**Background**

An electronics assembly company solders connectors and terminals into small circuit boards by hand. It wants a benchtop soldering robot that brings a hot iron and solder wire to each taught joint. The company runs and repairs its machines itself. The maker is a small machine builder with its own sheet-metal and machining shop. It will build 200 a year.

**Goals**

- Travel: 300 × 300 mm level, 100 mm upright.
- Load: 8 kg on the table; 2.5 kg on the upright axis, iron included.
- Speed: up to 800 mm/s level and 400 mm/s upright between joints.
- Return to a taught point within 0.05 mm.
- Tip temperature up to 480 °C. The iron can be set from upright to 30°.
- The tip presses on a joint with less than 10 N.
- Feed wire of 0.6 to 1.2 mm, draw it back after each joint, and report an empty reel or a jam.
- Blow the tip clean, and cool the finished board.
- A worn tip is changed without touching the heater's wiring.

**Constraints**

- Bench space: 800 mm wide, 900 mm deep, 900 mm high, moving leads included.
- Under 50 kg, so that two people can lift it.
- Supply: 220 V with earth, 350 W; shop air at 4 bar.
- The stop button cuts motion and heat. The head must not fall when power fails.
- The tip is earthed.
- Solder drops must not reach the guides.
- First job: a board 69 × 76 × 1.6 mm with three 5.1 mm locating holes. From the first hole, the second lies 34 mm toward the operator; the third lies 51 mm to the right and 31 mm toward the operator.
- The maker's machining is three-axis, and large sheet pieces don't fit its tumbling drum.

# The design

**What has to move, and how hard**

The table, its saddle and a fixture come to about 2.8 kg, so the loaded table is 10.8 kg. At 3 m/s² it asks 10.8 × 3 = 32 N, plus guide drag. The upright axis carries 2.5 kg, and I allow 1 kg for its own slide: 3.5 × 9.81 = 34 N. Soldering itself adds only a few newtons, so acceleration and weight size the drives.

**Moving the board one way and the iron the other**

I run the table fore and aft under a fixed bridge, and the iron's slide along the bridge. A travelling bridge would leave the board at rest, but would move bridge, posts and head, about 16 kg: 48 N at the same acceleration. A cross table under a fixed head would sweep 165 + 300 = 465 mm, more than the width of my 450 mm base.

**A light base that still holds the posts**

A 10 mm steel plate of 450 × 560 mm weighs 20 kg, too much of the 50 kg. I fold the base from 2 mm sheet and put a T-shaped 6 mm steel plate of about 4 kg under the deck, where table module and posts are screwed on. Posts (42 × 66 mm, 6 mm walls) and bridge beam are sawn from aluminium extrusions, then machined. Dowels square the bridge to the table's bed.

**Belts for speed, a brake for the head**

A screw of 10 mm lead would turn at 4,800 rpm for 800 mm/s, far above a stepper's useful range. A 20-tooth pulley of 3 mm pitch moves the belt 60 mm a turn, so 800 rpm is enough. One of 6,400 microsteps is 0.0094 mm.

Half of the motor's 1.2 N m holding torque, at 9.55 mm radius, gives 62.8 N. The upright axis has 16 teeth: 0.6 N m / 7.64 mm = 78.5 N. At top speed I expect only about 45 N on the level axes; the cross axis, with the whole upright unit, asks about 36 N.

A belt doesn't hold the head without power. A spring brake of 1 N m on the motor holds 1 / 0.00764 = 131 N against 34 N. A tension spring pulls about 25 N at the bottom of the stroke and 7 N at the top. It relieves the motor but couldn't hold the head alone.

**Guides behind covers**

The table runs on two size 15 rails with four carriages. A fixed cover passes between saddle and table, so drops land on it. With flat edges it would leave a 12.5 mm gap open along each side, where a splash could enter. So its edges hang down 15.5 mm, past the top of the bed's walls, and the saddle reaches round below them. As a flat 2.5 mm sheet the cover would sag 20 mm under 100 N at mid-span. Two keels of 12 × 7 mm and the hanging edges bring that to 0.5 mm, within the 1.5 mm gap over the saddle.

The cross axis lies inside the bridge beam on size 12 rails. Two 8 mm webs reach out through 12 mm slots above and below a stainless strip. The 2.5 kg hang 282 mm ahead of these rails, which are 66.6 mm apart: 24.5 × 282 / 66.6 = 104 N on the upper pair of carriages. The upright unit's own weight adds about as much again, still little for this size.

**An iron that gives way and keeps its aim**

The iron hangs on an arc bracket whose slot allows 30° of tilt. Behind its clamp, a short guide and a light spring allow 4 mm of yield. Spring and iron weight together should press with 6 to 8 N.

The wire needle and air pipe hang from the iron's own collar, so they follow both tilt and yield. The arc's centre lies 82 mm above the tip, so points must be taught again after a tilt change.

The stem is thin stainless tube. With 400 K over 80 mm it conducts 15 × 33×10⁻⁶ × 400 / 0.08 = 2.5 W into the aluminium collar, which sheds it before the acetal body. A clamp at the stem's top grips the heater's cold end and carries the earth tag. The tip is slipped over the heater and held by a sleeve nut.

**Wire from the side of the head**

The feeder sits on the side of the upright unit, so the slide doesn't lift its motor and reel. A sprung lever presses the wire on a knurled roller with 10 N. The pinch wheel's disc has 16 holes and gives a pulse every 2.7 mm. If pulses stop while the motor turns, the wire is jammed. A second light barrier sees the wire's end. The price is a flexible PTFE tube to the needle, in whose bends the wire loses about 1.3 mm; each draw-back adds it.

**Holding the first board**

Three 5 mm pins in a nest enter the board's holes. They are parallel for 2 mm and taper above, so the board can't bind. Two dowels bring the nest back to the same place on the table.

**How 200 a year are made**

Sheet parts are laser-cut and most are folded; clinch nuts hold most screws in thin sheet. The large ones get 0.25 mm edge breaks by hand. Most milled parts take two set-ups, and holes in their sides are drilled in jigs. The pendant shells and junction box are printed in PA12, which needs no mould. Guides, motors, belts, drivers, supply, heater, tip and air units are bought.

**Power, stop and leads**

One 24 V supply gives 14.6 A. The drives take 6 A, the heater 5.4 A, and control, fan, valves and brake 1 A: 12.4 A in all. The stop button opens a two-pole relay for drives and heater, cuts the brake's supply so that it grips, and cuts the drivers' step inputs by a second contact.

A loom loops freely behind the bridge to the moving head. One valve feeds the air pipe at the tip, another a bendable nozzle on the deck that cools the board where it is unloaded.

**Building and repairing it**

The frame plate goes into the base first, then the table module, posts, bridge, head unit and iron. The electrics are wired on the floor pan beside the base, and the pan closes it from below. The bridge window is wider in its middle, so every carriage screw can be tightened with the carriages on their rails. Jack screws tension all three belts.

**Check against the brief**

- Travel: met, 300 × 300 × 100 mm. The table is only 165 × 198 mm, so larger fixtures overhang. The tip's lowest point is 28.6 mm below the first board's top, which leaves 71.4 mm above it. The controller lifts the iron before the table moves.
- Loads: met by calculation below 80 mm/s, with 32 N of 62.8 N on the table and 34 N of 78.5 N upright.
- Speeds: expected for empty moves, to be tested. With 8 kg, 3 m/s² asks 32 N plus drag, which leaves little of the 45 N at top speed. To reach 800 mm/s with 8 kg too, the controller accelerates the loaded table at only 2.5 m/s²: 10.8 × 2.5 = 27 N leave 18 N for drag, which has yet to be measured, and 128 mm of run-up are enough. The cross axis keeps 45 - 36 = 9 N for drag; if it needs more, it must accelerate more slowly too. Upright, the same torque on 16 teeth gives 45 × 20 / 16 = 56 N against 34 N of weight.
- Return within 0.05 mm: to be tested. The steps are fine enough, but there are no encoders, and a lost step shows only at the next homing.
- Temperature: the controller can be set to 480 °C; whether the tip reaches it, and how warm the body gets, is to be tested. Tilt: met for the iron, 0 to 30°. At 30° the wire needle lies only 10° above level, its link about 3 mm above the tip's point and its mouth about 0.4 mm below it. So the needle must be aimed again, higher, even for a flat board, and more so beside taller components.
- Tip force: estimated 6 to 8 N, to be tested.
- Wire: the needle's 1.4 mm bore passes 1.2 mm. Draw-back is 5 mm, and both faults are sensed. Feeding at both wire sizes is to be tested.
- Tip cleaning and board cooling: both provided, effect to be tested.
- Tip change: met, the heater's wiring stays untouched. The sleeve nut passes the needle's mouth by only about 0.2 mm, so the needle may have to be moved and aimed again.
- Space: met by the machine itself, not yet shown for its moving leads. Width is about 670 mm with the iron tilted at the right end, and about 740 mm with its lead. Depth is about 800 mm with the loops as laid. The reel's top is at 682 mm, and the iron's lead arches to about 800 mm with the head raised. How the loops swing at speed is to be tested; if the iron's lead takes more than the 60 mm left in width, it must be shortened or clipped closer.
- Mass: met, estimated 39 kg.
- Supply: met for 220 V and 4 bar air, not yet shown for 350 W. The 24 V side takes at most 12.4 × 24 = 298 W. At a usual efficiency of 88% that is 338 W from the mains. A 150 W heater would take 6.3 A and bring it to 13.3 × 24 / 0.88 = 363 W, so I use one of 130 W; the price is a tip that heats up more slowly. 338 W is only 12 W under the limit, so the draw has to be measured, at full load and in normal work. Under 298 / 350 = 85% efficiency it is too high, and heater or motor currents must come down.
- Stop: the circuit cuts power to motion and heat, to be proved on each machine. The level axes have no brake, so the loaded table's run-on from 800 mm/s has to be measured; if it is too long, the table's motor needs a spring brake too. Nothing reads back the relay's heat pole; if it welds, the heater stays on, so a core back from it must be added.
- Power failure: met, 131 N against 34 N. The brake acts through the belt; if that breaks, only the spring slows the fall. The manual has yet to ask for regular checks of this belt.
- Tip earth: met through stem, clamp, plug and base stud, to be measured on each machine.
- Solder drops: met for the table's guides. The cover spans the whole table module, and its edges hang 15.5 - 12.5 = 3 mm past the top of the bed's walls, so a splash that flies level or falls can't enter from the side. The slots of bridge and upright housing and the guide behind the iron are open, though above the tip; if blown-off solder reaches them in a trial, they need brushes or a shield.
- First board: met by the three pins.

design.py (build123d, millimetres) builds the pieces and their assembly, and ends with product, the parts list, where each made piece names the folder of its shop programs. Its other words: bodies: what moves as one, the first standing still; joins: how the copies of a body hold; joints: a tree, each at 0 in the pose drawn; stops: copies that meet at the end of a range; couples: gears, screws, belts and cables; springs: their two ends; cables: drawn only; order: each copy with the way it comes from, and how far; show: about six seconds of the product at work; beside: lies by the product; carries: the load of its use; yearly: how many are made in a year; spec: the ratings, loads, sizes and flows of such a product; drives: what moves each axis; tools: tool points with their payload. Part 1 of 7:

FILE: design.py
"""Benchtop soldering robot: a table (Y) under a fixed bridge (X) that carries the iron's slide (Z), 300 x 300 x 100."""
import math
from functools import cache
from types import SimpleNamespace

from build123d import *


UP, DOWN, RIGHT, LEFT, BACK, FRONT = (0, 0, 1), (0, 0, -1), (1, 0, 0), (-1, 0, 0), (0, 1, 0), (0, -1, 0)
SIDES = (-1, 1)
ON, UNDER = (Align.CENTER, Align.CENTER, Align.MIN), (Align.CENTER, Align.CENTER, Align.MAX)

# ---- Screw holes: ISO 261 pitches, ISO 273 clearance, counterbores for ISO 4762
PITCH = {2: 0.4, 3: 0.5, 4: 0.7, 5: 0.8, 8: 1.25}
CLEAR = {2: 2.4, 3: 3.4, 4: 4.5, 5: 5.5, 8: 9}
SINK = {3: 6.5, 4: 8, 5: 10}
CLINCH = {3: 4.2, 4: 5.4}  # holes for self-clinching nuts and standoffs
LOCK_WASHER = {4: (4.1, 7.6, 0.9), 5: (5.1, 9.2, 1.2)}  # DIN 127 B, pressed flat
LEAD_IN, PRESS = 0.5, 0.02  # a bore's chamfer; by how much a dowel's hole is reamed under
DOWEL_D, DOWEL_L, DOWEL_OUT, DOWEL_SLIP = 3, 8, 3, 0.03  # ISO 2338; how far it stands out, and its play in the mating piece
DOWEL_TIGHT, DOWEL_FREE = DOWEL_D - PRESS, DOWEL_D + DOWEL_SLIP

# ---- Base
BASE_W, BASE_D, DECK_Z, BASE_T = 450, 560, 120, 2
FOOT_D, FOOT_H = 30, 15
FEET = [(s * 190, y) for s in SIDES for y in (40, 520)]
FLOOR_Z = FOOT_H + BASE_T
PAN_LIP, PAN_SCREW_Z, PAN_SCREW_Y = 22, 29, (60, 280, 500)
FRAME_T, FRAME_W, FRAME_SPINE, FRAME_BAR = 6, 440, 124, 76  # steel frame plate under the deck
BUSH_PLAY = 1  # the frame plate grips the cable bushes, and the deck's holes clear them
ACCESS_W, ACCESS_H, ACCESS_LAP, ACCESS_X, ACCESS_Z = 240, 68, 12, -10, 66  # rear opening
ACCESS_SCREWS = [(s * (ACCESS_W / 2 + ACCESS_LAP / 2), y) for s in SIDES for y in (-25, 25)]
FAN_X, VENT_W, VENT_PITCH = -75, 4, 8
INLET_AT, BASE_GLAND_AT = (175, 66), (-168, 80)  # x, z on the rear wall
WALL_GLANDS, GLAND_THREAD, GLAND_HOLE = [(395, 55), (450, 55)], 16, 16.3  # y, z on the left wall; M16 x 1.5
COVER_T = 1.5  # thin steel covers
EDGE_BREAK = 0.25  # on the cut edges of sheet pieces that are too large to tumble
SUPPLY_AT, FILTER_AT, RELAY_AT, EARTH_AT = (140, 350), (45, 490), (130, 185), (130, 525)  # on the floor pan
NOZZLE_VALVE_AT, SHELL_EARTH_AT = (-90, 480), (136, 40)  # on the floor pan; x, z on the rear wall
TAG_D, TAG_T, TAG_L, TAG_BARREL, NUT_4 = 8, 0.8, 14, (4, 7), (4, 7, 3.2)  # ring tags, and the ISO 4032 M4 nuts between them
EARTH_TAGS = [(-45, -90, 180, 0), (0, 180)]  # how the tags on each stud are turned; the first has a nut of its own
DRIVERS_AT = [(-145, 130 + 92 * k) for k in range(4)]
DRIVER_L, DRIVER_W, DRIVER_H, DRIVER_HOLES = 118, 75.5, 34, 112
FILTER_HOLES, RELAY_HOLES = 60, 58
MOTION_AT, MOTION_BOARD, MOTION_LIFT, MOTION_HOLES = (0, 280), (110, 160), 10, [(s * 50, y) for s in SIDES for y in (-75, 0, 75)]
PCB_T = 1.6
MOTION_SOCKETS = {  # x, y and turn on the motion board
    **{f"driver {k + 1}": (-48, 16 * k - 61, 90) for k in range(4)}, "pendant": (-48, 22, 90), "nozzle": (-48, 37, 90), "valve": (-48, 52, 90), "stop": (-30, -73, 0),
    "Y home": (-10, -73, 0), "panel": (13, -73, 0), "brake": (28, -73, 0), "I/O": (48, -56, 90), "relay": (48, -36, 90), "head sensors": (48, -16, 90), "X home": (48, 14, 90), "fan": (48, 30, 90), "24 V": (48, 58, 90)}
RELAY_TABS = {"coil": (-16, -8), "coil return": (-16, 8), "heater in": (0, 8), "heater out": (0, -8), "drives in": (16, 8), "drives out": (16, -8)}

# ---- Console; places on its slope are x and the distance down from its top edge
CONSOLE_W, CONSOLE_D, CONSOLE_TOP, CONSOLE_SLOPE = 405, 60, 104, 34
CONSOLE_LIP, CONSOLE_SCREW_X, CONSOLE_SCREW_Z = 16, 193, (30, 72)
PANEL_ROW, WINDOW_X, KEYPAD_X, START_X = 37, -33, 88, 171
WINDOW = (69, 17)
KEYPAD, KEY, KEY_PITCH, KEY_GRID = (100, 47), 11, (15, 14.5), (6, 3)
FILM_T, MAT_T, MAT_RIM, KEY_PROUD, KEY_PLAY = 0.5, 1, 3, 1, 0.4
KEY_PIP_D, KEY_SWITCH_H = 3, 2.5  # each key bears on a switch
PANEL_BOARD, PANEL_HOLES = (116, 52), (106, 40)
PANEL_SOCKETS = {"link": (10, -17, 0), "display": (-28, -17, 0), "start": (36, -17, 0)}  # under the panel board
LENS_T = 1
START_HOLE, STOP_HOLE, DISPLAY_LIFT = 22.3, 16.3, 9
STOP_AT, PORT_AT = (-33, 54), (-31, 44)  # y, z on the left and the right cheek
DSUB_CUT, DSUB_HOLES, DSUB_HOLE = (20, 11), 25, 3.1  # D-sub 9 panel cut-out, IEC 60807-3

# ---- Belt axes. Each has its own frame: x runs from motor to idler, z stands off the plate that carries the rails
PLATE_T, RAIL_SEAT, PILOT_PLAY = 8, 1, 0.1
MOTOR_23 = SimpleNamespace(side=56.4, length=56, holes=47.14, pilot=38.1, boss=1.6, shaft=8, reach=21, flange=5)  # NEMA 23
MOTOR_17 = SimpleNamespace(side=42.3, length=40, holes=31, pilot=22, boss=2, shaft=5, reach=24)  # NEMA 17
BRAKE_D, BRAKE_L = 54, 35  # on the Z motor; its springs hold 1 N m with the power off, the loaded slide asks 0.26
GUIDE_15 = SimpleNamespace(rail_w=15, rail_h=10, pitch=40, sink=4.5, high=16, gap=4, wide=32, long=42.1, steel=26.7, holes=(20, 25), deep=4)
GUIDE_12 = SimpleNamespace(rail_w=12, rail_h=8, pitch=25, sink=4.5, high=13, gap=3, wide=27, long=34.7, steel=21.7, holes=(15, 20), deep=3.5)
BELT_PITCH, BELT_W, BELT_BACK, BELT_LAND, BELT_TIP = 3, 15, 0.9, 0.38, 1.5  # HTD 3M, from the pitch line
BELT_Z = 11  # the belt's middle
WHEEL_FACE, WHEEL_RIM, HUB_L, HUB_D = 16.4, 1.2, 7.5, 16
WHEEL_Z = BELT_Z - WHEEL_FACE / 2 - WHEEL_RIM
IDLER_D, IDLER_RIM_D, IDLER_BORE, IDLER_BACK = 22, 27, 13.5, 19
RUN_Y = -(IDLER_D / 2 + BELT_TIP)  # pitch line of the run that is clamped
BEARING_625, BEARING_623 = (5, 8.5, 16, 5), (3, 5.2, 10, 4)  # bore, inner ring, outside, width
BEARING_Z, BEARING_SEAT = BELT_Z - BEARING_625[3], BEARING_625[2] - 0.01  # an M7 seat, between a shoulder and a circlip
CLIP_GROOVE = (16.8, 1.1)  # DIN 472, bore 16
TENSION_W, TENSION_SINK, TENSION_NOSE, TENSION_HEEL, TENSION_LOCK, TENSION_SLOT, TAKE_UP = 20, 5, 9, 23.5, 10.5, 5.1, 5
TENSION_WALL = (15.5, 28)  # the jack screw's tip stays inside it over the whole take-up
END_L, END_RECESS, END_RECESS_W = 22, 15, 24  # end blocks
BUMPER_THREAD = 11.5
BUMPER_D, BUMPER_H, BUMPER_Z = 10, 8, 18
X_BUMPER_D = 15  # these stop the whole Z unit
CARRIAGE_Z, CHANNEL_Z, CHANNEL_W = 25, 22, 38.4
CLAMP_L, CLAMP_T, CLAMP_PLATE_T, CLAMP_Z, CLAMP_HANG, CLAMP_CROSS = 40, 5.5, 4, 3, 13, 10
CLAMP_THROAT, CLAMP_LEG, CLAMP_DIMPLE = 6.6, 5, 1
CLAMP_GROOVE = (2.1, 1.2)  # takes an HTD 3M tooth
CLAMP_Y = RUN_Y - BELT_BACK - CLAMP_T / 2
SENSOR_X, SENSOR_Y, SENSOR_HOLES, SENSOR_FOOT = 42, 15, 17, 3  # from the motor's shaft
SENSOR_WAY, SENSOR_WAY_D = (20, 3.5), 5.5
FLAG_L, FLAG_FOOT, FLAG_DROP, FLAG_SCREWS = 20, 14, 15, [(-5, -8.5), (5, -8.5)]

# ---- Y axis and table
MODULE_W, MODULE_FRONT, MODULE_REAR, MODULE_TOP = 120, 17, 558, 157
BED_L, BED_WALL, BED_WALL_H = MODULE_REAR - MODULE_FRONT - 2 * END_L, 4, 14
BED_SCREWS, BED_DOWELS = [(x, s * 22) for x in (-125, -20, 85, 190) for s in SIDES], [(-165, 0), (205, 0)]
Y = SimpleNamespace(
    frame=Plane((0, (MODULE_FRONT + MODULE_REAR) / 2, DECK_Z + PLATE_T), BACK, UP), travel=(0, 300), at=-178.5, teeth=20, motor=-215.5, end=BED_L / 2,
    guide=GUIDE_15, rails=(-38, 38), rail_l=480, rail_x=0, blocks=38, clamp=3, flag=13, end_screws=(-26, 26), bumpers=(-25, 25))
Y_COVER_T, Y_COVER_SCREW = 2.5, 48
Y_COVER_W, Y_EDGE_W, Y_EDGE_H = 139, 2.5, 15.5  # the cover's edges hang past the top of the bed's walls and keep splashes out
KEEL_Y, KEEL_W, KEEL_H, KEEL_L = (-38, 38), 12, 7, BED_L - 2  # two keels under the cover; with its edges they let 100 N in its middle bend it 0.5 of its 1.5 over the saddle
RIB_PITCH, RIB_GAP, RIB_DEPTH, RIBS = 16, 6, 1, 28
SADDLE_L, SADDLE_W, SADDLE_WING, SADDLE_FLOOR = 120, 160, 9, 4  # the floor passes below the cover's edges
SADDLE_SCREWS = [(x, s * (SADDLE_W - SADDLE_WING) / 2) for x in (-47, 31) for s in SIDES]
SADDLE_DOWELS = [(12, s * (SADDLE_W - SADDLE_WING) / 2) for s in SIDES]
TABLE_W, TABLE_D, TABLE_T, TABLE_Y, TABLE_Z = 165, 198, 10, 73, 159
TABLE_HOLES = (42, 168)
TOP_W, TOP_D, TOP_T, TOP_SCREW_X, TOP_SCREW_Y = 50.5, 82, 8, 9, 26
TOP_GRID = (TABLE_W - TOP_W, TABLE_D - TOP_D)
GROOVE_L, GROOVE_W, GROOVE_DEPTH, GROOVE_PITCH, GROOVES = 30, 2.4, 0.5, 6.5, 12
NEST_W, NEST_D, NEST_T, NEST_TONGUE, NEST_SCREW_X, NEST_RIM = 107, 140, 16, 4, 43, 2
NEST_DOWELS, NEST_DOWEL_D, NEST_DOWEL_L, NEST_DOWEL_OUT = [(0, -55), (0, 55)], 4, 20, 10  # in the table; every nest goes back to the same place
NEST_DOWEL_TIGHT, NEST_DOWEL_FREE = NEST_DOWEL_D - PRESS, NEST_DOWEL_D + DOWEL_SLIP
NEST_HOLE_X, NEST_HOLE_Z, NEST_HOLE = 31, 12, (1.5, 5)  # two small holes in its front
WORK, WORK_AT = (69, 76), (-4, -12)
NEST_PINS, NEST_PIN_D, NEST_PIN_L, NEST_PIN_IN = [(-29, 4), (-29, -30), (22, -27)], 5, 20, 9
NEST_PIN_LAND, NEST_PIN_TOP = 2, 3  # a pin is parallel only where the board lies, and tapers above so that it can't bind
STUB_AT, NOZZLE_AT = (-117.5, 160), (-117, 205)  # the two posts on the deck
STUB_STEPS = [(34, 9), (24, 36), (11, 48)]  # the gauge post: diameter, height of its top
NOZZLE_STEPS, NOZZLE_CUP = [(28, 4), (25, 53)], (13, 2)
NOZZLE_BORE, NOZZLE_WAY, NOZZLE_NECK, STUD_THREAD = 8.5, 2.5, 14, 12
SPARE, SPARE_AT = (67, 116), (142, 250)  # a board that waits on the deck

# ---- Posts and bridge
POST_W, POST_D, POST_H, POST_WALL, POST_X, POST_Y = 42, 66, 196, 6, 200, 523
POST_PORTS, POST_THREAD, POST_WAY_D, POST_WAY_Y = (26, 50), 14, 18, 9  # screw ports and cable way
DOWEL_IN, DOWEL_HOLE = 6.1, 3.1  # dowels that enter the deck or the beam
BRIDGE_L, BRIDGE_H, BRIDGE_FRONT, BRIDGE_CAP = 472, 122, 480, 3
BRIDGE_D, BRIDGE_WALL, BRIDGE_FACE, BRIDGE_WEB, BRIDGE_LIP = 104, 5, 3, 32, (12, 8)  # extruded section
BRIDGE_Z, BEAM_L, BRIDGE_BACK = DECK_Z + POST_H, BRIDGE_L - 2 * BRIDGE_CAP, BRIDGE_WEB - BRIDGE_D
BRIDGE_WINDOW, STRIP, STRIP_SCREWS = (436, 82), (434, 58), (422, 40)
BRIDGE_NOTCH = (84, 94)  # widens the window's middle, so that all block screws are tightened on the rails
X_AT = -3
X = SimpleNamespace(
    frame=Plane((0, BRIDGE_FRONT + BRIDGE_WEB, BRIDGE_Z + BRIDGE_H / 2), RIGHT, FRONT), travel=(-150 - X_AT, 150 - X_AT), at=X_AT, teeth=20, motor=-190, end=205,
    guide=GUIDE_12, rails=(-33.3, 33.3), rail_l=400, rail_x=0, blocks=26, clamp=-3, flag=6, end_screws=(-38, 38), bumpers=(-33.3, 33.3))
X_CARRIAGE, X_END_W, X_END_H, SENSOR_ROOM = (90, 100), 88, 28.7, (41, 13.5)
CAP_SCREWS = [(s * y, z) for s in SIDES for y, z in ((45, -PLATE_T / 2), (55.5, BRIDGE_BACK + BRIDGE_LIP[1] / 2))]
HOOD_T, HOOD_PLAY, HOOD_TOP, HOOD_SCREWS = 1, 0.4, 94, [(x, s * 54) for x in (-170, 0, 170) for s in SIDES]
HOOD_GLANDS = [(-125, -30), (-85, -3), (-45, -30), (150, 10)]
YOKE_W, YOKE_H, YOKE_T, YOKE_WEB, YOKE_REACH = 84, 104, 10, 8, 11
YOKE_WEB_Y = (BRIDGE_WINDOW[1] + STRIP[1]) / 4
YOKE_SCREWS = [(x, s * YOKE_WEB_Y) for x in (-26, 0, 26) for s in SIDES]
YOKE_SIDE_SCREWS = (-42, 0, 42)
YOKE_DOWELS, YOKE_SIDE_DOWELS = [(s * 13, s * YOKE_WEB_Y) for s in SIDES], (-28, 28)

# ---- Z unit
Z_W, Z_FRONT, Z_BOTTOM = 100, 315, 322
Z_SEAT, Z_REAR, Z_TOP = 345, 476, 622
Z_H, Z_MID, Z_LINE = Z_TOP - Z_BOTTOM, (Z_TOP + Z_BOTTOM) / 2, 16  # the belt runs Z_LINE right of the middle
Z = SimpleNamespace(
    frame=Plane((X_AT + Z_LINE, Z_SEAT, Z_MID), DOWN, FRONT), travel=(0, 100), at=69, teeth=16, motor=-117, end=127,
    guide=GUIDE_15, rails=(-40,), rail_l=200, rail_x=20, blocks=23, clamp=-25, flag=-36, end_screws=(-26, 19), bumpers=(-40,))
Z_CARRIAGE_L, Z_CARRIAGE_Y, Z_END_Y, Z_END_H = 96, (-58, 32), (-62, 30), 26
NECK_X, NECK_L, NECK_W, NECK_H, NECK_SCREWS = 15, 40, 16, 17, 24  # boss that carries the head
Z_STOP_X, Z_STOP, Z_STOP_SCREWS = -89, (26, 32, 24), 20
Z_PLATE_SCREWS = [(x, s * (Z_W - PLATE_T) / 2 - Z_LINE) for x in (-105, 0, 122) for s in SIDES]
Z_PLATE_DOWELS = [(x, (PLATE_T - Z_W) / 2 - Z_LINE) for x in (-85, 100)]
HOUSING_D, HOUSING_SCREW_Z, HOUSING_SLOT = 44, (340, 421, 595), (20, 364, 512)
SIDE_D, SIDE_RIM, SIDE_POCKET = Z_REAR - Z_SEAT - PLATE_T, 14, 5
LID_SCREW_Y, LID_SCREW_Z, LID_BOTTOM, LID_GLAND_Z = (375, 460), 455, 432, 470
CLIP_W, CLIP_T, CLIP_REACH = 10, 1.2, 8  # P-clips
LEAD_D, LEAD_CLIP_AT, AIR_D, AIR_CLIP_AT = 7, (-20, 450), 4, (0, 385)  # the iron's lead and the air tube on the lid
SPRING_Y, SPRING_Z, SPRING_PIN_X, SPRING_FOOT_X, SPRING_FOOT_Z = 27, 9, -140, 42, 18
ANCHOR_D, ANCHOR_L, ANCHOR_THREAD, ANCHOR_TOMMY = 6, 13, 6.5, 2
# It pulls 25 N at the bottom and 7 N at the top, and so relieves the motor; with the power off the brake holds the slide
BALANCE_SPRING = SimpleNamespace(wire=1.2, outer=12, coils=96, free=136, tension=5.5, fitted=Z.at + SPRING_FOOT_X - SPRING_PIN_X - ANCHOR_D)

# ---- Head; heights and depths count from the arc's centre, which lies on the iron's axis
IRON_Y, ARC_CENTRE_Z = 230, 250
ARC_R, ARC_W, ARC_T, ARC_END, ARC_LEFT, ARC_SLOT, ARC_SPAN, TILT = 102, 30, 6, 56, 29, 6, 13, 30
ARC_END_SCREWS = [(93.5, 51), (110.5, 51)]  # radius, degrees from upright
ARC_BACK = Z_SEAT - CARRIAGE_Z - NECK_H - IRON_Y
ARC_TAB_W, ARC_TAB_Z = 26, Z_MID - Z.at - NECK_X - ARC_CENTRE_Z
SWIVEL_W, SWIVEL_T, SWIVEL_Z, SWIVEL_EARS, SWIVEL_EAR_Z = 50, 8, (66, 129), 56, (87, 106)
SWIVEL_Y = ARC_BACK - ARC_T - SWIVEL_T
CUSHION, CUSHION_RAIL_L, CUSHION_RAIL_Z, CUSHION_BLOCK_Z = 4, 62, 97.5, 105
CAP_T, CAP_NOSE, CAP_SCREW_X = 6, 16, 18
COLLAR_D, GRIP_Z, GRIP_TAIL, GRIP_BACK_T, GRIP_SLIT, GRIP_SCREW_Y = 52, (79, 93), 30, 9, 3.5, 28
GRIP_BACK = SWIVEL_Y - GUIDE_12.high
CUSHION_Y, CUSHION_SEAT = GRIP_BACK - GRIP_BACK_T / 2, 10
CUSHION_SPRING = SimpleNamespace(wire=0.4, outer=5.6, coils=8, free=18, fitted=CUSHION + CUSHION_SEAT)
BODY_D, SLEEVE_D, SLEEVE_TOP = 34, 40, 127
BODY_VENT_Z, BODY_VENT_ANGLE, BODY_VENT_D = (149, 174, 199), 40, 3.5  # two columns of holes in its front
BODY_TOP, BODY_BORE, BODY_THREAD, BODY_PITCH, BODY_CAP = 240, 22.5, 24, 1.5, 3.5
SOCKET_FLANGE, SOCKET_THREAD, SOCKET_NOSE, SOCKET_NUT, PLUG_D, PLUG_L = (20, 6), 8, (12, 9), (19, 3), 18, 48  # M12 L-coded, IEC 61076-2-111
COLLAR_Z, NOSE_Z, NOSE_D, SPIGOT_L = 68, 53, (22, 28), 12
NOSE_LIP, NOSE_NECK = 2, 19  # a lip at the end of the nose, and the neck over it
STEM_D, STEM_Z = 9, (-27, 104)
STEM_BORE, STEM_THREAD, STEM_PITCH = 6.2, 13, 0.75
BARREL_D, BARREL_Z, BARREL_BORE, BARREL_LIP = 11, (-76, -15), 8.3, 2
TIP_D, TIP_NOSE_D, TIP_END_D, TIP_Z, TIP_BORE_L = 8, 6, 1.2, -82, 40.2
HEATER_D, HEATER_L, HEATER_BORE, HEATER_Z, HEATER_TOP = 5.95, 40, 6, -67, 123  # its heated end lies in the tip, its cold shank runs up the stem
FERRULE_D, FERRULE_L, FERRULE_SEAT, FERRULE_TAG_Y = 20, 24, 9, -7  # the heater clamp on the stem's top
HUB_Z, NEEDLE_HUB_D, ARM_Y, ARM_X = (-14, -5), 22, (13, 21), 24  # the needle clamp hangs on the drop rod
HUB_BORE, HUB_NOSE = 11.5, 7.5  # an air gap keeps the stem's heat from it
ROD_AT, ROD_D, ROD_HEAD, ROD_TAPER, ROD_PIN = (3, -19), 5, 9, 24, (6, 9)
AIR_AT, PIPE_D, PIPE_WALL, PIPE_R, PIPE_IN = (8, 9), 3, 0.5, 9, 9
AIR_BOSS = 5.5  # the air port lies in a boss, so that the blow pipe is seated through the whole needle clamp
BLOW_NECK, BLOW_NUT = (9, 4.5), (12, 8)  # the air fitting: size across and height of its body and its cap nut
PIPE_PATH = [(0, 0, 0), (0, 0, -24.5), (-25, 0, -48.5), (-24, -4, -61.5), (-16, -7, -70.5)]
LINK_L, LINK_W, LINK_T, LINK_ANGLE, LINK_SPARE = 41, 8, 5, -53, 26
HOLDER_D, HOLDER_L = 9, 16
NEEDLE_MOUTH = 2.2  # leads the wire in
NEEDLE_D, NEEDLE_BORE, NEEDLE_ANGLE, NEEDLE_Z, NEEDLE_NOSE = 4, 1.4, 40, (-55, 18), (2.6, 9)
TUBE_NUT_D, TUBE_NUT_L, NEEDLE_THREAD = 6, 10, 4

# ---- Wire feeder on the Z unit's right side, about its motor's shaft
FEED_AT = (430, 537)  # y, z
ROLLER_D, ROLLER_Z, ROLLER_SCREW_Z, WIRE_D, WIRE_Z = 16, (1, 13), 4, 1, 10
WIRE_X = (ROLLER_D + WIRE_D) / 2
PINCH_D, PINCH_BORE, PINCH_LEAD_IN, DISC_D, DISC_Z = 14, 8.4, 0.3, 30, (17, 18)  # the wire turns the pinch wheel; its disc runs in the jam sensor
PINCH_SEAT = BEARING_623[2] - 0.01  # an N7 seat
DISC_HOLES, DISC_HOLE_D, DISC_HOLE_R = 16, 2.5, 12.5
PINCH_X = ROLLER_D / 2 + WIRE_D + PINCH_D / 2
LEVER_L, LEVER_W, LEVER_T, LEVER_BOSS, LEVER_SPRING_Y, SEAT_D, SEAT_L = 26, 9, 7.4, 7.9, 9, 4.3, 2.5
LEVER_SWING, LEVER_PIVOT_L = 6, 8
THUMB_REACH, THUMB_L, THUMB_H = 42, 20, 20  # 13 N on the lever's thumb tab open the nip
GUIDE_X, GUIDE_H, GUIDE_SPINE = (1, 46), 14, 38
OUTLET_BAR, INLET_BAR, EYE_BAR = (-32, -18), (33, 41), (69, 77)  # the guide's three bars; the run-out sensor stands between the upper two
EYE_D, EYE_MOUTH = 1.6, 5
LEDGE_X, LEDGE_Y, LEDGE_H = PINCH_X + LEVER_L * math.sin(math.radians(LEVER_SWING)) + PINCH_D / 2, (-6, 15), 10  # holds the spring and ends the lever's swing
SENSOR_WALL = (26, 22)  # length and height of the spine where it carries the jam sensor
GUIDE_SCREWS = [((GUIDE_SPINE + GUIDE_X[1]) / 2, y) for y in (-25, 55)]
GUIDE_TUBE_D, GUIDE_TUBE_L, GUIDE_TUBE_MOUTH, GUIDE_TUBE_TAIL = 3, 30, 2.4, (2.4, 7)
GUIDE_TUBE_TOPS, GUIDE_TUBE_SCREWS = (INLET_BAR[1], -5), (37, -21.5)  # one leads to the nip, one from it to the feed tube's end
PINCH_SPRING = SimpleNamespace(wire=0.7, outer=4, coils=12, free=17.7, fitted=14.5)  # 10 N on the wire
PINCH_SEAT_X, PINCH_THREAD = PINCH_X + LEVER_W / 2 - SEAT_L, 15
WIRE_RUN, WIRE_BACK = (-43, 90), 5  # the straight wire in the feeder; how far it is drawn back from a joint
RUN_OUT_Y, WIRE_SENSOR_WAYS = 55, [(30, 55), (30, 24)]
SPOOL_AT, SPOOL_SCREWS, SPOOL_BRACKET_W, SPOOL_BRACKET_T = (-14, 117), [(-14, 53), (-14, 71)], 24, 3
SPOOL_D, SPOOL_W, SPOOL_BORE, SPINDLE_D, SPINDLE_L, SPINDLE_FLANGE, SPOOL_COLLAR = 55, 28, 18.3, 18, 42, (24, 3), (30, 8)

# ---- Cases, air set and pendant on the left post
JUNCTION, JUNCTION_AT, JUNCTION_DEEP, JUNCTION_R, SHELL_T = (80, 105), (535, 371.5), (21, 17), 9, 2.5
JUNCTION_BOSSES, JUNCTION_MOUNTS, JUNCTION_WAY, JUNCTION_WAY_D = (60, 85), [(0, -36), (0, 36)], (-14, -34), 16
TERMINALS_X, TERMINALS_HOLES, TERMINALS_LIFT, TERMINALS_POLES = 18, 48, 6, (8, 5)
CASE_W, CASE_Y, CASE_Z, CASE_LIP = 58, (441, 556), (200, 316), 16
CASE_D, CASE_H = CASE_Y[1] - CASE_Y[0], CASE_Z[1] - CASE_Z[0]
CASE_WAY, CASE_WAY_D, CASE_GLAND, CASE_LID_SCREWS = (523, 236), 14, (-20, 28), (-20, 30)
STRAP_T, STRAP_H, STRAP_L, STRAP_Z = 4, 16, 100, 214
CASE_SCREWS = [(513, STRAP_Z), (533, STRAP_Z), (523, 304)]  # y, z on the post
THERMOSTAT_AT, THERMOSTAT, THERMOSTAT_HOLES, THERMOSTAT_Z = (4, 14), (72, 46, 22), 80, 6
VALVE_CASE = (60, 120, 29)  # deep, high, wide
VALVE_CASE_SCREWS, VALVE_Y, VALVE, VALVE_HOLES, VALVE_OUT_Y = (-18, 18), 26, (18, 24, 21), 12, -17
CRADLE_SCREW_X = (-263, -241)
AIR_SET_AT, AIR_BRACKET_W, AIR_BRACKET_DROP, AIR_NECK = (-332, 471, 268), 36, 34, 20
AIR_BRACKET_T, AIR_BRACKET_SCREWS, AIR_PORT_Z, AIR_WAY_D = 3, [(s * 12, -26) for s in SIDES], -14, 10
PENDANT_AT = (-263, 405, 221)  # middle of its face
PENDANT_H, PENDANT_W, PENDANT_NECK, PENDANT_FOOT, PENDANT_WAIST = 160, 82, 65, 61, (18, -4)
PENDANT_FRONT, PENDANT_REAR, PENDANT_WALL, BUMPER_W, BUMPER_FROM = 10, 22, 2, 5, (28, 21)
PENDANT_BOSSES = [(s * 29, 68) for s in SIDES] + [(s * 26, 13) for s in SIDES]
PENDANT_POSTS = [(s * 13, y) for s in SIDES for y in (-15, -38, -61)]  # back the board under the keys
PENDANT_TAIL_SCREWS, PENDANT_GRIP, PENDANT_PORT_WALL = [(s * 18.8, -76.3) for s in SIDES], 3.5, 4
BEZEL, SCREEN, BEZEL_Y, SCREEN_Y = (62, 55), (45, 36), 44, 42
PAD, PAD_Y, PAD_KEY, PAD_PITCH = (43, 76), -33, 7, 10
PENDANT_PORT_Z, PENDANT_SOCKET = -23, (0, 31)
CRADLE_W, CRADLE_T, CRADLE_TAB, CRADLE_PLAY = 68.8, 2.5, 12, 0.2
GAUGE_D, GAUGE_T, GAUGE_Z, G_EIGHTH = 36, 14, -20, 9.728

# ---- Work that lies on the nest and the deck
WORK_PARTS = [((16, -2), (4, 34), 4), ((24, 14), (8, 5), 2), ((-6, -12), (12, 12), 1.5), ((-18, -40), (8, 5), 2.5), ((-22, -12), (6, 9), 2), ((-4, 14), (18, 5), 2), ((6, -38), (14, 4), 1.5)]
SPARE_PINS, SPARE_SOCKETS = [(-21, -45), (20, -44), (24, -15), (23, 10), (23, 36), (-21, 35)], [(-2, -26), (-16, 19)]
HOUSINGS = {"Large housing": ((24, 30, 17), (176, 169, DECK_Z)), "Middle housing": ((17, 14, 11), (114, 162, DECK_Z)), "Small housing": ((11, 10, 10), (28, 137, TABLE_Z + TABLE_T + TOP_T + NEST_T))}

# ---- Emergency stop button
STOP_D = 16  # threaded body in the hole
STOP_COLLAR = 20  # collar diameter
STOP_COLLAR_H = 2  # collar height
STOP_HEAD = 30  # mushroom head diameter
STOP_HEAD_H = 10  # head height
STOP_FLUTES = 36  # flutes round the head
STOP_RISE = 17  # head's top above the panel, without a key
STOP_TRAVEL = 4  # travel to the latch
STOP_KEY_D = 0  # lock barrel in the head, 0 for twist release
STOP_PANEL = COVER_T  # panel thickness that it is drawn for
STOP_MAX_PANEL = 3.5  # thickest panel
STOP_NUT = 20  # fixing ring diameter
STOP_NUT_H = 4  # fixing ring height
STOP_DEEP = 28  # depth behind the panel's front, without solder tabs
STOP_BLOCK_W = 8.8  # width of one contact block
STOP_BLOCK_L = 17.8  # length of the contact blocks
STOP_BLOCKS = 2  # contact blocks side by side
STOP_SCREW = 0  # head of a terminal screw, turned from behind (0: solder tabs)
STOP_TERM_W = 2.8  # solder tab's width (0: screw terminals)
STOP_TERM_T = 0.5  # solder tab's thickness
STOP_TERM_L = 6  # solder tab's length

# ---- Start button
START_BARREL = 22  # barrel thread, major diameter
START_HEAD = 25  # head diameter
START_HEAD_H = 2.2  # head height
START_BUTTON = 17  # button diameter
START_RAISE = 3  # how far the button stands above the head
START_TRAVEL = 3  # button travel
START_THREAD_L = 16  # threaded length behind the panel's front
START_DEPTH = 30  # depth behind the panel's front, without the tabs
START_TABS = [[-5.5, 0], [0, 0], [5.5, 0]]  # tabs' places, x and y
START_TAB_L = 7  # tab length
START_NUT = 25  # nut across flats
START_PANEL = 2  # panel thickness for which the nut is drawn
START_RING = []  # diameter of the light ring, on lit sizes

# ---- Display module
LCD_W = 80  # width of the board
LCD_H = 36  # height of the board
LCD_PCB = 1.6  # thickness of the board
LCD_HX = 75  # screw holes, apart along x
LCD_HY = 31  # screw holes, apart along y
LCD_HOLE = 2.5  # screw hole
LCD_BEZEL_W = 71.3  # metal frame, width
LCD_BEZEL_H = 24.3  # metal frame, height
LCD_FRONT = 7.6  # metal frame's face over the board
LCD_VIEW_W = 64.5  # viewing area, width
LCD_VIEW_H = 16  # viewing area, height
LCD_COLS = 16  # characters in a line (1: one field of dots)
LCD_LINES = 2  # lines (1: one field of dots)
LCD_CELL_W = 2.95  # width of a character, or of the field of dots
LCD_CELL_H = 5.55  # height of a character, or of the field of dots
LCD_STEP_X = 3.55  # character to character
LCD_STEP_Y = 5.95  # line to line
LCD_PINS = 16  # holes in the pin row, 2.54 apart
LCD_PIN_X = -32.0  # pin 1, from the middle
LCD_PIN_Y = 15.5  # pin row, from the middle
LCD_BACK = 3.6  # depth behind the board's front face

# ---- Mains inlet
INLET_W = 50  # overall width
INLET_H = 51.5  # overall height
INLET_CORE = 31  # width of the flange without its screw lugs
INLET_T = 3  # flange thickness
INLET_CUT_W = 27.5  # cut-out width
INLET_CUT_H = 47.5  # cut-out height
INLET_CUT_R = 2  # largest corner radius of the cut-out
INLET_SCREWS = [-20, 20]  # screws from the middle, along x; none if it snaps in
INLET_SCREW = 3.4  # screw hole, countersunk for M3
INLET_CLIPS = []  # sides with a snap, -1 and 1; none if it is screwed
INLET_PANEL = 5  # panel thickness (snap-in: exact, screwed: the most)
INLET_INLET_Y = -13.5  # middle of the inlet from the middle of the cut-out
INLET_FUSE_Y = [0.3]  # middle of the fuse drawer; none without a fuse
INLET_SWITCH_Y = 14  # middle of the switch
INLET_TILT = 9  # the rocker's tilt to either side
INLET_BEHIND = 24  # depth of the body behind the panel's outside
INLET_TAB = 4.8  # tab width, 0.8 thick
INLET_TAB_L = 8  # tab length

# ---- Fan
FAN_S = 60  # side of the square frame
FAN_T = 25  # depth of the frame
FAN_P = 50  # pitch of the four screw holes
FAN_HOLE = 4.3  # screw hole
FAN_FL = 4  # thickness of each of the two flanges
FAN_BORE = 57  # air duct's inner diameter
FAN_HUB = 31  # rotor hub's diameter
FAN_BLADES = 7  # blades
FAN_ARMS = 3  # struts that hold the motor
FAN_ARM = 3  # depth of the struts
FAN_WIRE = 1.2  # lead's outer diameter

# ---- Power supply
SUPPLY_L = 215  # length
SUPPLY_W = 115  # width
SUPPLY_H = 30  # height
SUPPLY_HOLES = [[-75.0, -25.0], [-75.0, 25.0], [75.0, -25.0], [75.0, 25.0]]  # threaded holes in the base, x and y
SUPPLY_THREAD = 4  # their thread
SUPPLY_SCREW_IN = 4  # how deep a screw may enter the base
SUPPLY_ENDS = 9  # screw terminals
SUPPLY_PITCH = 9.5  # terminals, centre to centre
SUPPLY_STEP = 17  # length of the terminals' end
SUPPLY_VENTS = [14, 12]  # ventilation holes along and across
SUPPLY_VENT_X = 26.5  # middle of the ventilation holes
SUPPLY_FAN = [60]  # fan diameter; none if it cools by itself


# ================================================================ Features that the pieces share
def grid(size, z=None, centre=(0, 0)):
    """The four corners of a rectangular pattern."""
    points = [(centre[0] + a * size[0] / 2, centre[1] + b * size[1] / 2) for a in SIDES for b in SIDES]
    return points if z is None else level(points, z)


def level(points, z):
    return [(x, y, z) for x, y in points]


def polar(radius, degrees):
    """A point so many degrees to the right of upright."""
    return radius * math.sin(math.radians(degrees)), radius * math.cos(math.radians(degrees))


def facing(points, way=UP):
    """A place at each point, its z axis along way."""
    return [Plane(point, z_dir=way).location for point in points]


def slab(x, y, z, mode=Mode.ADD):
    """A box over three spans; a plain number is a width about zero."""
    spans = [sorted(s) if isinstance(s, tuple) else (-s / 2, s / 2) for s in (x, y, z)]
    with Locations(tuple((a + b) / 2 for a, b in spans)):
        Box(*(b - a for a, b in spans), mode=mode)


def pad(size, radius, z, centres=((0, 0),), mode=Mode.ADD):
    """Rectangles with round corners between two heights."""
    with BuildSketch(Plane.XY.offset(z[0]), mode=Mode.PRIVATE) as outline:
        with Locations(*centres):
            RectangleRounded(*size, radius)
    extrude(outline.sketch, z[1] - z[0], mode=mode)


def pocket(size, radius, z, centres=((0, 0),)):
    pad(size, radius, z, centres, Mode.SUBTRACT)


def boss(points, d, height, way=UP):
    with Locations(*facing(points, way)):
        Cylinder(d / 2, height, align=ON)


def drill(points, d, depth, way=UP):
    """Holes whose mouths lie at the points and look along way."""
    with Locations(*facing(points, way)):
        Cylinder(d / 2, depth, align=UNDER, mode=Mode.SUBTRACT)


def tap(points, m, depth, way=UP):
    """Blind threads, drilled three pitches deeper."""
    drill(points, m, depth, way)
    drill(points, m - PITCH[m], depth + 3 * PITCH[m], way)


def dowel_seats(points, way=UP):
    """Blind holes that hold dowels tight."""
    drill(points, DOWEL_TIGHT, DOWEL_L - DOWEL_OUT + 1.5, way)


def counterbore(points, m, sink, depth, way=UP):
    drill(points, CLEAR[m], depth, way)
    drill(points, SINK[m], sink, way)


def funnel(points, d, mouth, way=UP):
    with Locations(*facing(points, way)):
        Cone(d / 2, mouth / 2, (mouth - d) / 2, align=UNDER, mode=Mode.SUBTRACT)


def countersink(points, m, depth, way=UP):
    """For ISO 10642 heads."""
    drill(points, CLEAR[m], depth, way)
    funnel(points, CLEAR[m], 2.24 * m, way)


def turned(profile, mode=Mode.ADD):
    """Revolves (diameter, z) points about the z axis."""
    with BuildSketch(Plane.XZ, mode=Mode.PRIVATE) as section:
        Polygon(*[(d / 2, z) for d, z in profile], align=None)
    revolve(section.sketch, Axis.Z, mode=mode)


def rounded_outline(corners, plane=Plane.XY):
    """A sketch through (x, y) or (x, y, radius) corners."""
    with BuildSketch(plane, mode=Mode.PRIVATE) as outline:
        with BuildLine():
            Polyline(*[c[:2] for c in corners], close=True)
        make_face()
        for x, y, radius in (c for c in corners if len(c) == 3):
            fillet(outline.vertices().sort_by_distance((x, y, 0))[0], radius)
    return outline.sketch


def prism(corners, z, mode=Mode.ADD):
    extrude(rounded_outline(corners, Plane.XY.offset(z[0])), z[1] - z[0], dir=UP, mode=mode)


def mirrored(half):
    """The corners of an outline from those of its right half."""
    return half + [(-x, *rest) for x, *rest in reversed(half)]


def folded(plane, path, t, span):
    """Sheet that lies to the left of a path, bent at an inner radius of one thickness, over a span of the plane's normal."""
    points = [Vector(*p) for p in path]
    ways = [(b - a).normalized() for a, b in zip(points, points[1:])]
    near, far = [], []
    for point, a, b in zip(points, ways[:1] + ways, ways + ways[-1:]):
        other = point + Vector(-a.Y - b.Y, a.X + b.X) * (t / (1 + a.dot(b)))
        turn = a.cross(b).Z
        near.append((point.X, point.Y) + ((2 * t if turn > 0 else t,) if turn else ()))
        far.append((other.X, other.Y) + ((t if turn > 0 else 2 * t,) if turn else ()))
    extrude(rounded_outline(near + far[::-1], plane.offset(span[0])), span[1] - span[0], dir=plane.z_dir)


def tray(width, length, deep, t):
    """A sheet on z = 0 with four walls folded up; the walls across y lap the others, and the corners are relieved."""
    x, y, bend, gap = width / 2, length / 2, 2 * t, 0.45
    folded(Plane.XZ, [(-x, deep), (-x, 0), (x, 0), (x, deep)], t, (bend - y, y - bend))
    folded(Plane.YZ, [(-y, deep), (-y, 0), (y, 0), (y, deep)], t, (bend - x, x - bend))
    for a, b in grid((2, 2)):
        slab((a * (x - bend - t / 2), a * x), (b * (y - bend - t / 2), b * y), (0, bend + t / 2), Mode.SUBTRACT)
    for s in SIDES:
        slab(width, (s * y, s * (y - t)), (bend + t / 2, deep))
        slab((s * x, s * (x - t)), length - 2 * (t + gap), (bend + t / 2, deep))


def break_edges(sheet, t, size):
    """Chamfers the outline, slots and windows on both skins of a sheet, except inside corner seams; a size of 0 leaves it as the laser cuts it."""
    def near(edge, shapes):
        return sum(shape.distance_to(edge.center()) < t / 2 for shape in shapes)

    if size:
        skins = [face for face in sheet.faces() if face.area > 0.55 * t * face.outer_wire().length]  # cut faces are only one thickness wide
        rims = [edge for face in skins for edge in face.edges() if not edge.is_closed]
        cut = [edge for edge in rims if rims.count(edge) == 1]
        long = [edge for edge in cut if edge.length > 10 * t]
        lapped = [edge for edge in long if near(edge, skins) > 1 and near(edge, long) == 1]
        chamfer([edge for edge in cut if edge not in lapped], size)


def slots(centres, length, width, z, angle=0):
    with BuildSketch(Plane.XY.offset(z[0]), mode=Mode.PRIVATE) as outline:
        with Locations(*centres):
            SlotOverall(length, width, rotation=angle)
    extrude(outline.sketch, z[1] - z[0], mode=Mode.SUBTRACT)


def row(pitch, count, centre=0):
    return [centre + pitch * (k - (count - 1) / 2) for k in range(count)]


# ================================================================ Where things lie on a belt axis
def pitch_radius(teeth):
    return teeth * BELT_PITCH / (2 * math.pi)


def shaft_at(axis):
    return axis.motor, RUN_Y + pitch_radius(axis.teeth)


def idler_x(axis):
    return axis.end - IDLER_BACK


def rail_stations(guide, length):
    return row(guide.pitch, int((length - 12) // guide.pitch) + 1)


def rail_holes(axis):
    return [(axis.rail_x + x, y) for y in axis.rails for x in rail_stations(axis.guide, axis.rail_l)]


def block_centres(axis):
    return [(s * axis.blocks, y) for s in SIDES for y in axis.rails]


def block_holes(axis):
    return [p for centre in block_centres(axis) for p in grid(axis.guide.holes, centre=centre)]


def block_screw_z(guide):
    """Where the head of an M3 x 8 seats, over the rail's underside."""
    return guide.high - guide.deep + 8.5


def sensor_holes(axis):
    return [(x, SENSOR_Y) for x in row(SENSOR_HOLES, 2, axis.motor + SENSOR_X)]


def sensor_way(axis):
    return axis.motor + SENSOR_X + SENSOR_WAY[0], SENSOR_Y + SENSOR_WAY[1]


def clamp_holes(axis):
    return [(axis.clamp + s * CLAMP_HANG, CLAMP_Y) for s in SIDES]


def flag_holes(axis):
    return [(axis.flag + x, SENSOR_Y + y) for x, y in FLAG_SCREWS]


def end_holes(axis, ends=SIDES):
    return [(s * (axis.end + END_L / 2), y) for s in ends for y in axis.end_screws]


def on_deck(points):
    """Points of the Y axis as x, y of the base."""
    return [tuple(Y.frame.from_local_coords(p))[:2] for p in points]


def drive_seats(axis):
    """Rail seats, motor seat, the tension block's pocket and the sensor's holes in a plate under z = 0."""
    for y in axis.rails:  # the seat's outer edge is the rail's datum shoulder
        pocket((axis.rail_l + 9, axis.guide.rail_w + 1.05), 4.2, (-RAIL_SEAT, 0), [(axis.rail_x, y - math.copysign(0.475, y))])
    drill(level(rail_holes(axis) + sensor_holes(axis), 0), 3, PLATE_T)
    drill([(*sensor_way(axis), 0)], SENSOR_WAY_D, PLATE_T)
    drill(grid((MOTOR_23.holes,) * 2, 0, shaft_at(axis)), 5, PLATE_T)
    motor_seat((*shaft_at(axis), -PLATE_T), MOTOR_23)
    start, end = idler_x(axis) - TENSION_NOSE - TAKE_UP, idler_x(axis) + TENSION_HEEL + TAKE_UP
    pocket((end - start, TENSION_W + 0.3), 4.2, (-TENSION_SINK, 0), [((start + end) / 2, 0)])
    slots([(idler_x(axis) + TENSION_LOCK, 0)], TENSION_SLOT + 2 * TAKE_UP, TENSION_SLOT, (-PLATE_T, 0))


def motor_seat(point, motor):
    drill([point], motor.pilot + PILOT_PLAY, PLATE_T, DOWN)
    funnel([point], motor.pilot + PILOT_PLAY, motor.pilot + PILOT_PLAY + 2 * LEAD_IN, DOWN)


def carriage_seats(axis):
    """The belt's channel, and the holes for blocks, belt clamp and flag."""
    slab(SADDLE_L, CHANNEL_W, (0, CHANNEL_Z), Mode.SUBTRACT)
    counterbore(level(block_holes(axis), CARRIAGE_Z), 3, CARRIAGE_Z + RAIL_SEAT - block_screw_z(axis.guide), CARRIAGE_Z)
    countersink(level(clamp_holes(axis) + flag_holes(axis), CARRIAGE_Z), 3, CARRIAGE_Z)


def end_block(axis, across, z):
    """Its inner face on x = 0: bumpers, a recess for the tension block, and the end screws' threads."""
    slab((0, END_L), across, z)
    pocket((2 * END_RECESS, END_RECESS_W), 5.2, (z[0], CHANNEL_Z - 2))
    tap([(0, y, BUMPER_Z) for y in axis.bumpers], 4, BUMPER_THREAD, LEFT)
    tap([(END_L / 2, y, z[0]) for y in axis.end_screws], 5, 10, DOWN)


def jack_hole():
    drill([(END_L, 0, BELT_Z)], CLEAR[4], END_L, RIGHT)


# ================================================================ Base
POST_HOLES = [p for s in SIDES for p in grid(POST_PORTS, centre=(s * POST_X, POST_Y))]
POST_WAYS = [(s * POST_X, POST_Y + POST_WAY_Y) for s in SIDES]
POST_DOWELS = grid((2 * POST_X, POST_D - POST_WALL), centre=(0, POST_Y))
CASE_MID = (sum(CASE_Y) / 2, sum(CASE_Z) / 2)


def deck_openings(z, bush_play=0):
    """What passes through both the deck and the frame plate: Y motor, post and end screws, cables."""
    pocket((MOTOR_23.side + 6,) * 2, 4, z, on_deck([shaft_at(Y)]))
    slots(on_deck([(idler_x(Y) + TENSION_LOCK, 0)]), 24, 12, z, 90)
    drill(level(POST_HOLES + on_deck(end_holes(Y)), z[1]), CLEAR[5], z[1] - z[0])
    drill(level(POST_WAYS, z[1]), POST_WAY_D + bush_play, z[1] - z[0])
    drill(level(on_deck([sensor_way(Y)]), z[1]), SENSOR_WAY_D + bush_play, z[1] - z[0])


def make_base_shell(edge_break=EDGE_BREAK):
    wall_x = BASE_W / 2
    with BuildPart() as blank:
        tray(BASE_W, BASE_D, DECK_Z - FOOT_H, BASE_T)
    with BuildPart() as shell:
        add(Plane((0, BASE_D / 2, DECK_Z), RIGHT, DOWN) * blank.part)
        deck_openings((DECK_Z - BASE_T, DECK_Z), BUSH_PLAY)
        drill(level(on_deck(BED_SCREWS) + [STUB_AT], DECK_Z), CLEAR[5], BASE_T)
        drill(level(POST_DOWELS + on_deck(BED_DOWELS), DECK_Z), DOWEL_HOLE, BASE_T)
        drill([(*NOZZLE_AT, DECK_Z)], 10.5, BASE_T)
        # front wall: the floor pan's tongue, the console's screws and its wiring
        slab(CONSOLE_W - 2 * COVER_T, (0, BASE_T), (FOOT_H, FLOOR_Z + 0.5), Mode.SUBTRACT)
        slab(2 * (CONSOLE_SCREW_X - 12), (0, BASE_T), (34, 88), Mode.SUBTRACT)
        drill([(s * CONSOLE_SCREW_X, 0, z) for s in SIDES for z in CONSOLE_SCREW_Z], CLEAR[3], BASE_T, FRONT)
        # side walls
        for s in SIDES:
            drill([(s * wall_x, y, PAN_SCREW_Z) for y in PAN_SCREW_Y], CLEAR[4], BASE_T, (s, 0, 0))
        drill([(-wall_x, *p) for p in WALL_GLANDS], GLAND_HOLE, BASE_T, LEFT)
        # rear wall: access opening, gland, earth stud, and the cut-out of an IEC 60320 C14 inlet
        rear = (BASE_D - BASE_T, BASE_D)
        slab(tuple(row(ACCESS_W, 2, ACCESS_X)), rear, tuple(row(ACCESS_H, 2, ACCESS_Z)), Mode.SUBTRACT)
        slab(tuple(row(INLET_CUT_W, 2, INLET_AT[0])), rear, tuple(row(INLET_CUT_H, 2, INLET_AT[1])), Mode.SUBTRACT)
        drill([(ACCESS_X + x, BASE_D, ACCESS_Z + y) for x, y in ACCESS_SCREWS], CLINCH[3], BASE_T, BACK)
        drill([(INLET_AT[0] + x, BASE_D, INLET_AT[1]) for x in INLET_SCREWS], CLINCH[3], BASE_T, BACK)
        drill([(SHELL_EARTH_AT[0], BASE_D, SHELL_EARTH_AT[1])], CLEAR[4], BASE_T, BACK)
        drill([(BASE_GLAND_AT[0], BASE_D, BASE_GLAND_AT[1])], GLAND_HOLE, BASE_T, BACK)
        break_edges(shell, BASE_T, edge_break)
    return shell.part

def make_frame_plate():
    front, rear = MODULE_FRONT - 2, BASE_D - 2 * BASE_T
    with BuildPart() as plate:
        prism(mirrored([(FRAME_SPINE / 2, front, 5), (FRAME_SPINE / 2, rear - FRAME_BAR, 40), (FRAME_W / 2, rear - FRAME_BAR, 5), (FRAME_W / 2, rear, 3)]), (0, FRAME_T))
        deck_openings((0, FRAME_T))
        drill(level(on_deck(BED_SCREWS), FRAME_T), 5, FRAME_T)
    return plate.part


SUPPLY_SCREWS = [(SUPPLY_AT[0] + y, SUPPLY_AT[1] + x) for x, y in SUPPLY_HOLES]
DRIVER_SCREWS = [(x, y) for cx, y in DRIVERS_AT for x in row(DRIVER_HOLES, 2, cx)]
MOTION_SCREWS = [(MOTION_AT[0] + x, MOTION_AT[1] + y) for x, y in MOTION_HOLES]
UNIT_SCREWS = [(x, y) for (cx, y), apart in ((FILTER_AT, FILTER_HOLES), (RELAY_AT, RELAY_HOLES)) for x in row(apart, 2, cx)]
NOZZLE_VALVE_SCREWS = [(NOZZLE_VALVE_AT[0], y) for y in row(VALVE_HOLES, 2, NOZZLE_VALVE_AT[1])]


def make_floor_pan(edge_break=EDGE_BREAK):
    x = BASE_W / 2 - BASE_T
    with BuildPart() as pan:
        folded(Plane.XZ, [(-x, PAN_LIP), (-x, 0), (x, 0), (x, PAN_LIP)], BASE_T, (BASE_T + 0.5 - BASE_D, -BASE_T - 0.5))
        slab(CONSOLE_W - 2 * COVER_T - 1, (COVER_T + 0.5 - CONSOLE_D, 2 * BASE_T), (0, BASE_T))  # the console's floor
        drill(level(FEET, BASE_T), CLEAR[8], BASE_T)
        drill(level(SUPPLY_SCREWS + [EARTH_AT], BASE_T), CLEAR[4], BASE_T)
        drill(level(DRIVER_SCREWS + UNIT_SCREWS + NOZZLE_VALVE_SCREWS + MOTION_SCREWS, BASE_T), CLINCH[3], BASE_T)
        slots([(x, 95) for x in row(VENT_PITCH, 14, 120)], 60, VENT_W, (0, BASE_T), 90)  # air inlet
        for s in SIDES:
            drill([(s * x, y, PAN_SCREW_Z - FOOT_H) for y in PAN_SCREW_Y], CLINCH[4], BASE_T, (s, 0, 0))
        break_edges(pan, BASE_T, edge_break)
    return pan.part


def make_access_cover(edge_break=EDGE_BREAK):
    with BuildPart() as cover:
        pad((ACCESS_W + 2 * ACCESS_LAP, ACCESS_H + 2 * ACCESS_LAP), 4, (0, COVER_T))
        drill(level(ACCESS_SCREWS, COVER_T), CLEAR[3], COVER_T)
        drill(grid((FAN_P, FAN_P), COVER_T, (FAN_X, 0)), CLEAR[4], COVER_T)
        for x in row(VENT_PITCH, 7):  # the fan's grille
            slots([(FAN_X + x, 0)], round(2 * math.sqrt((FAN_BORE / 2) ** 2 - x * x)), VENT_W, (0, COVER_T), 90)
        break_edges(cover, COVER_T, edge_break)
    return cover.part


# ================================================================ Console
SLOPE = Plane((0, 0, CONSOLE_TOP)).rotated((CONSOLE_SLOPE, 0, 0))
PANEL = Plane(SLOPE.from_local_coords((0, -PANEL_ROW)), RIGHT, SLOPE.z_dir)  # the outer face, on the line of the controls
CONSOLE_KEYS = [((x, y), (KEY, KEY)) for y in row(KEY_PITCH[1], KEY_GRID[1]) for x in row(KEY_PITCH[0], KEY_GRID[0])]


def key_outlines(keys, play, plane):
    with BuildSketch(plane, mode=Mode.PRIVATE) as outlines:
        for centre, (wide, high) in keys:
            with Locations(centre):
                RectangleRounded(wide + 2 * play, high + 2 * play, 1 + play)
    return outlines.sketch
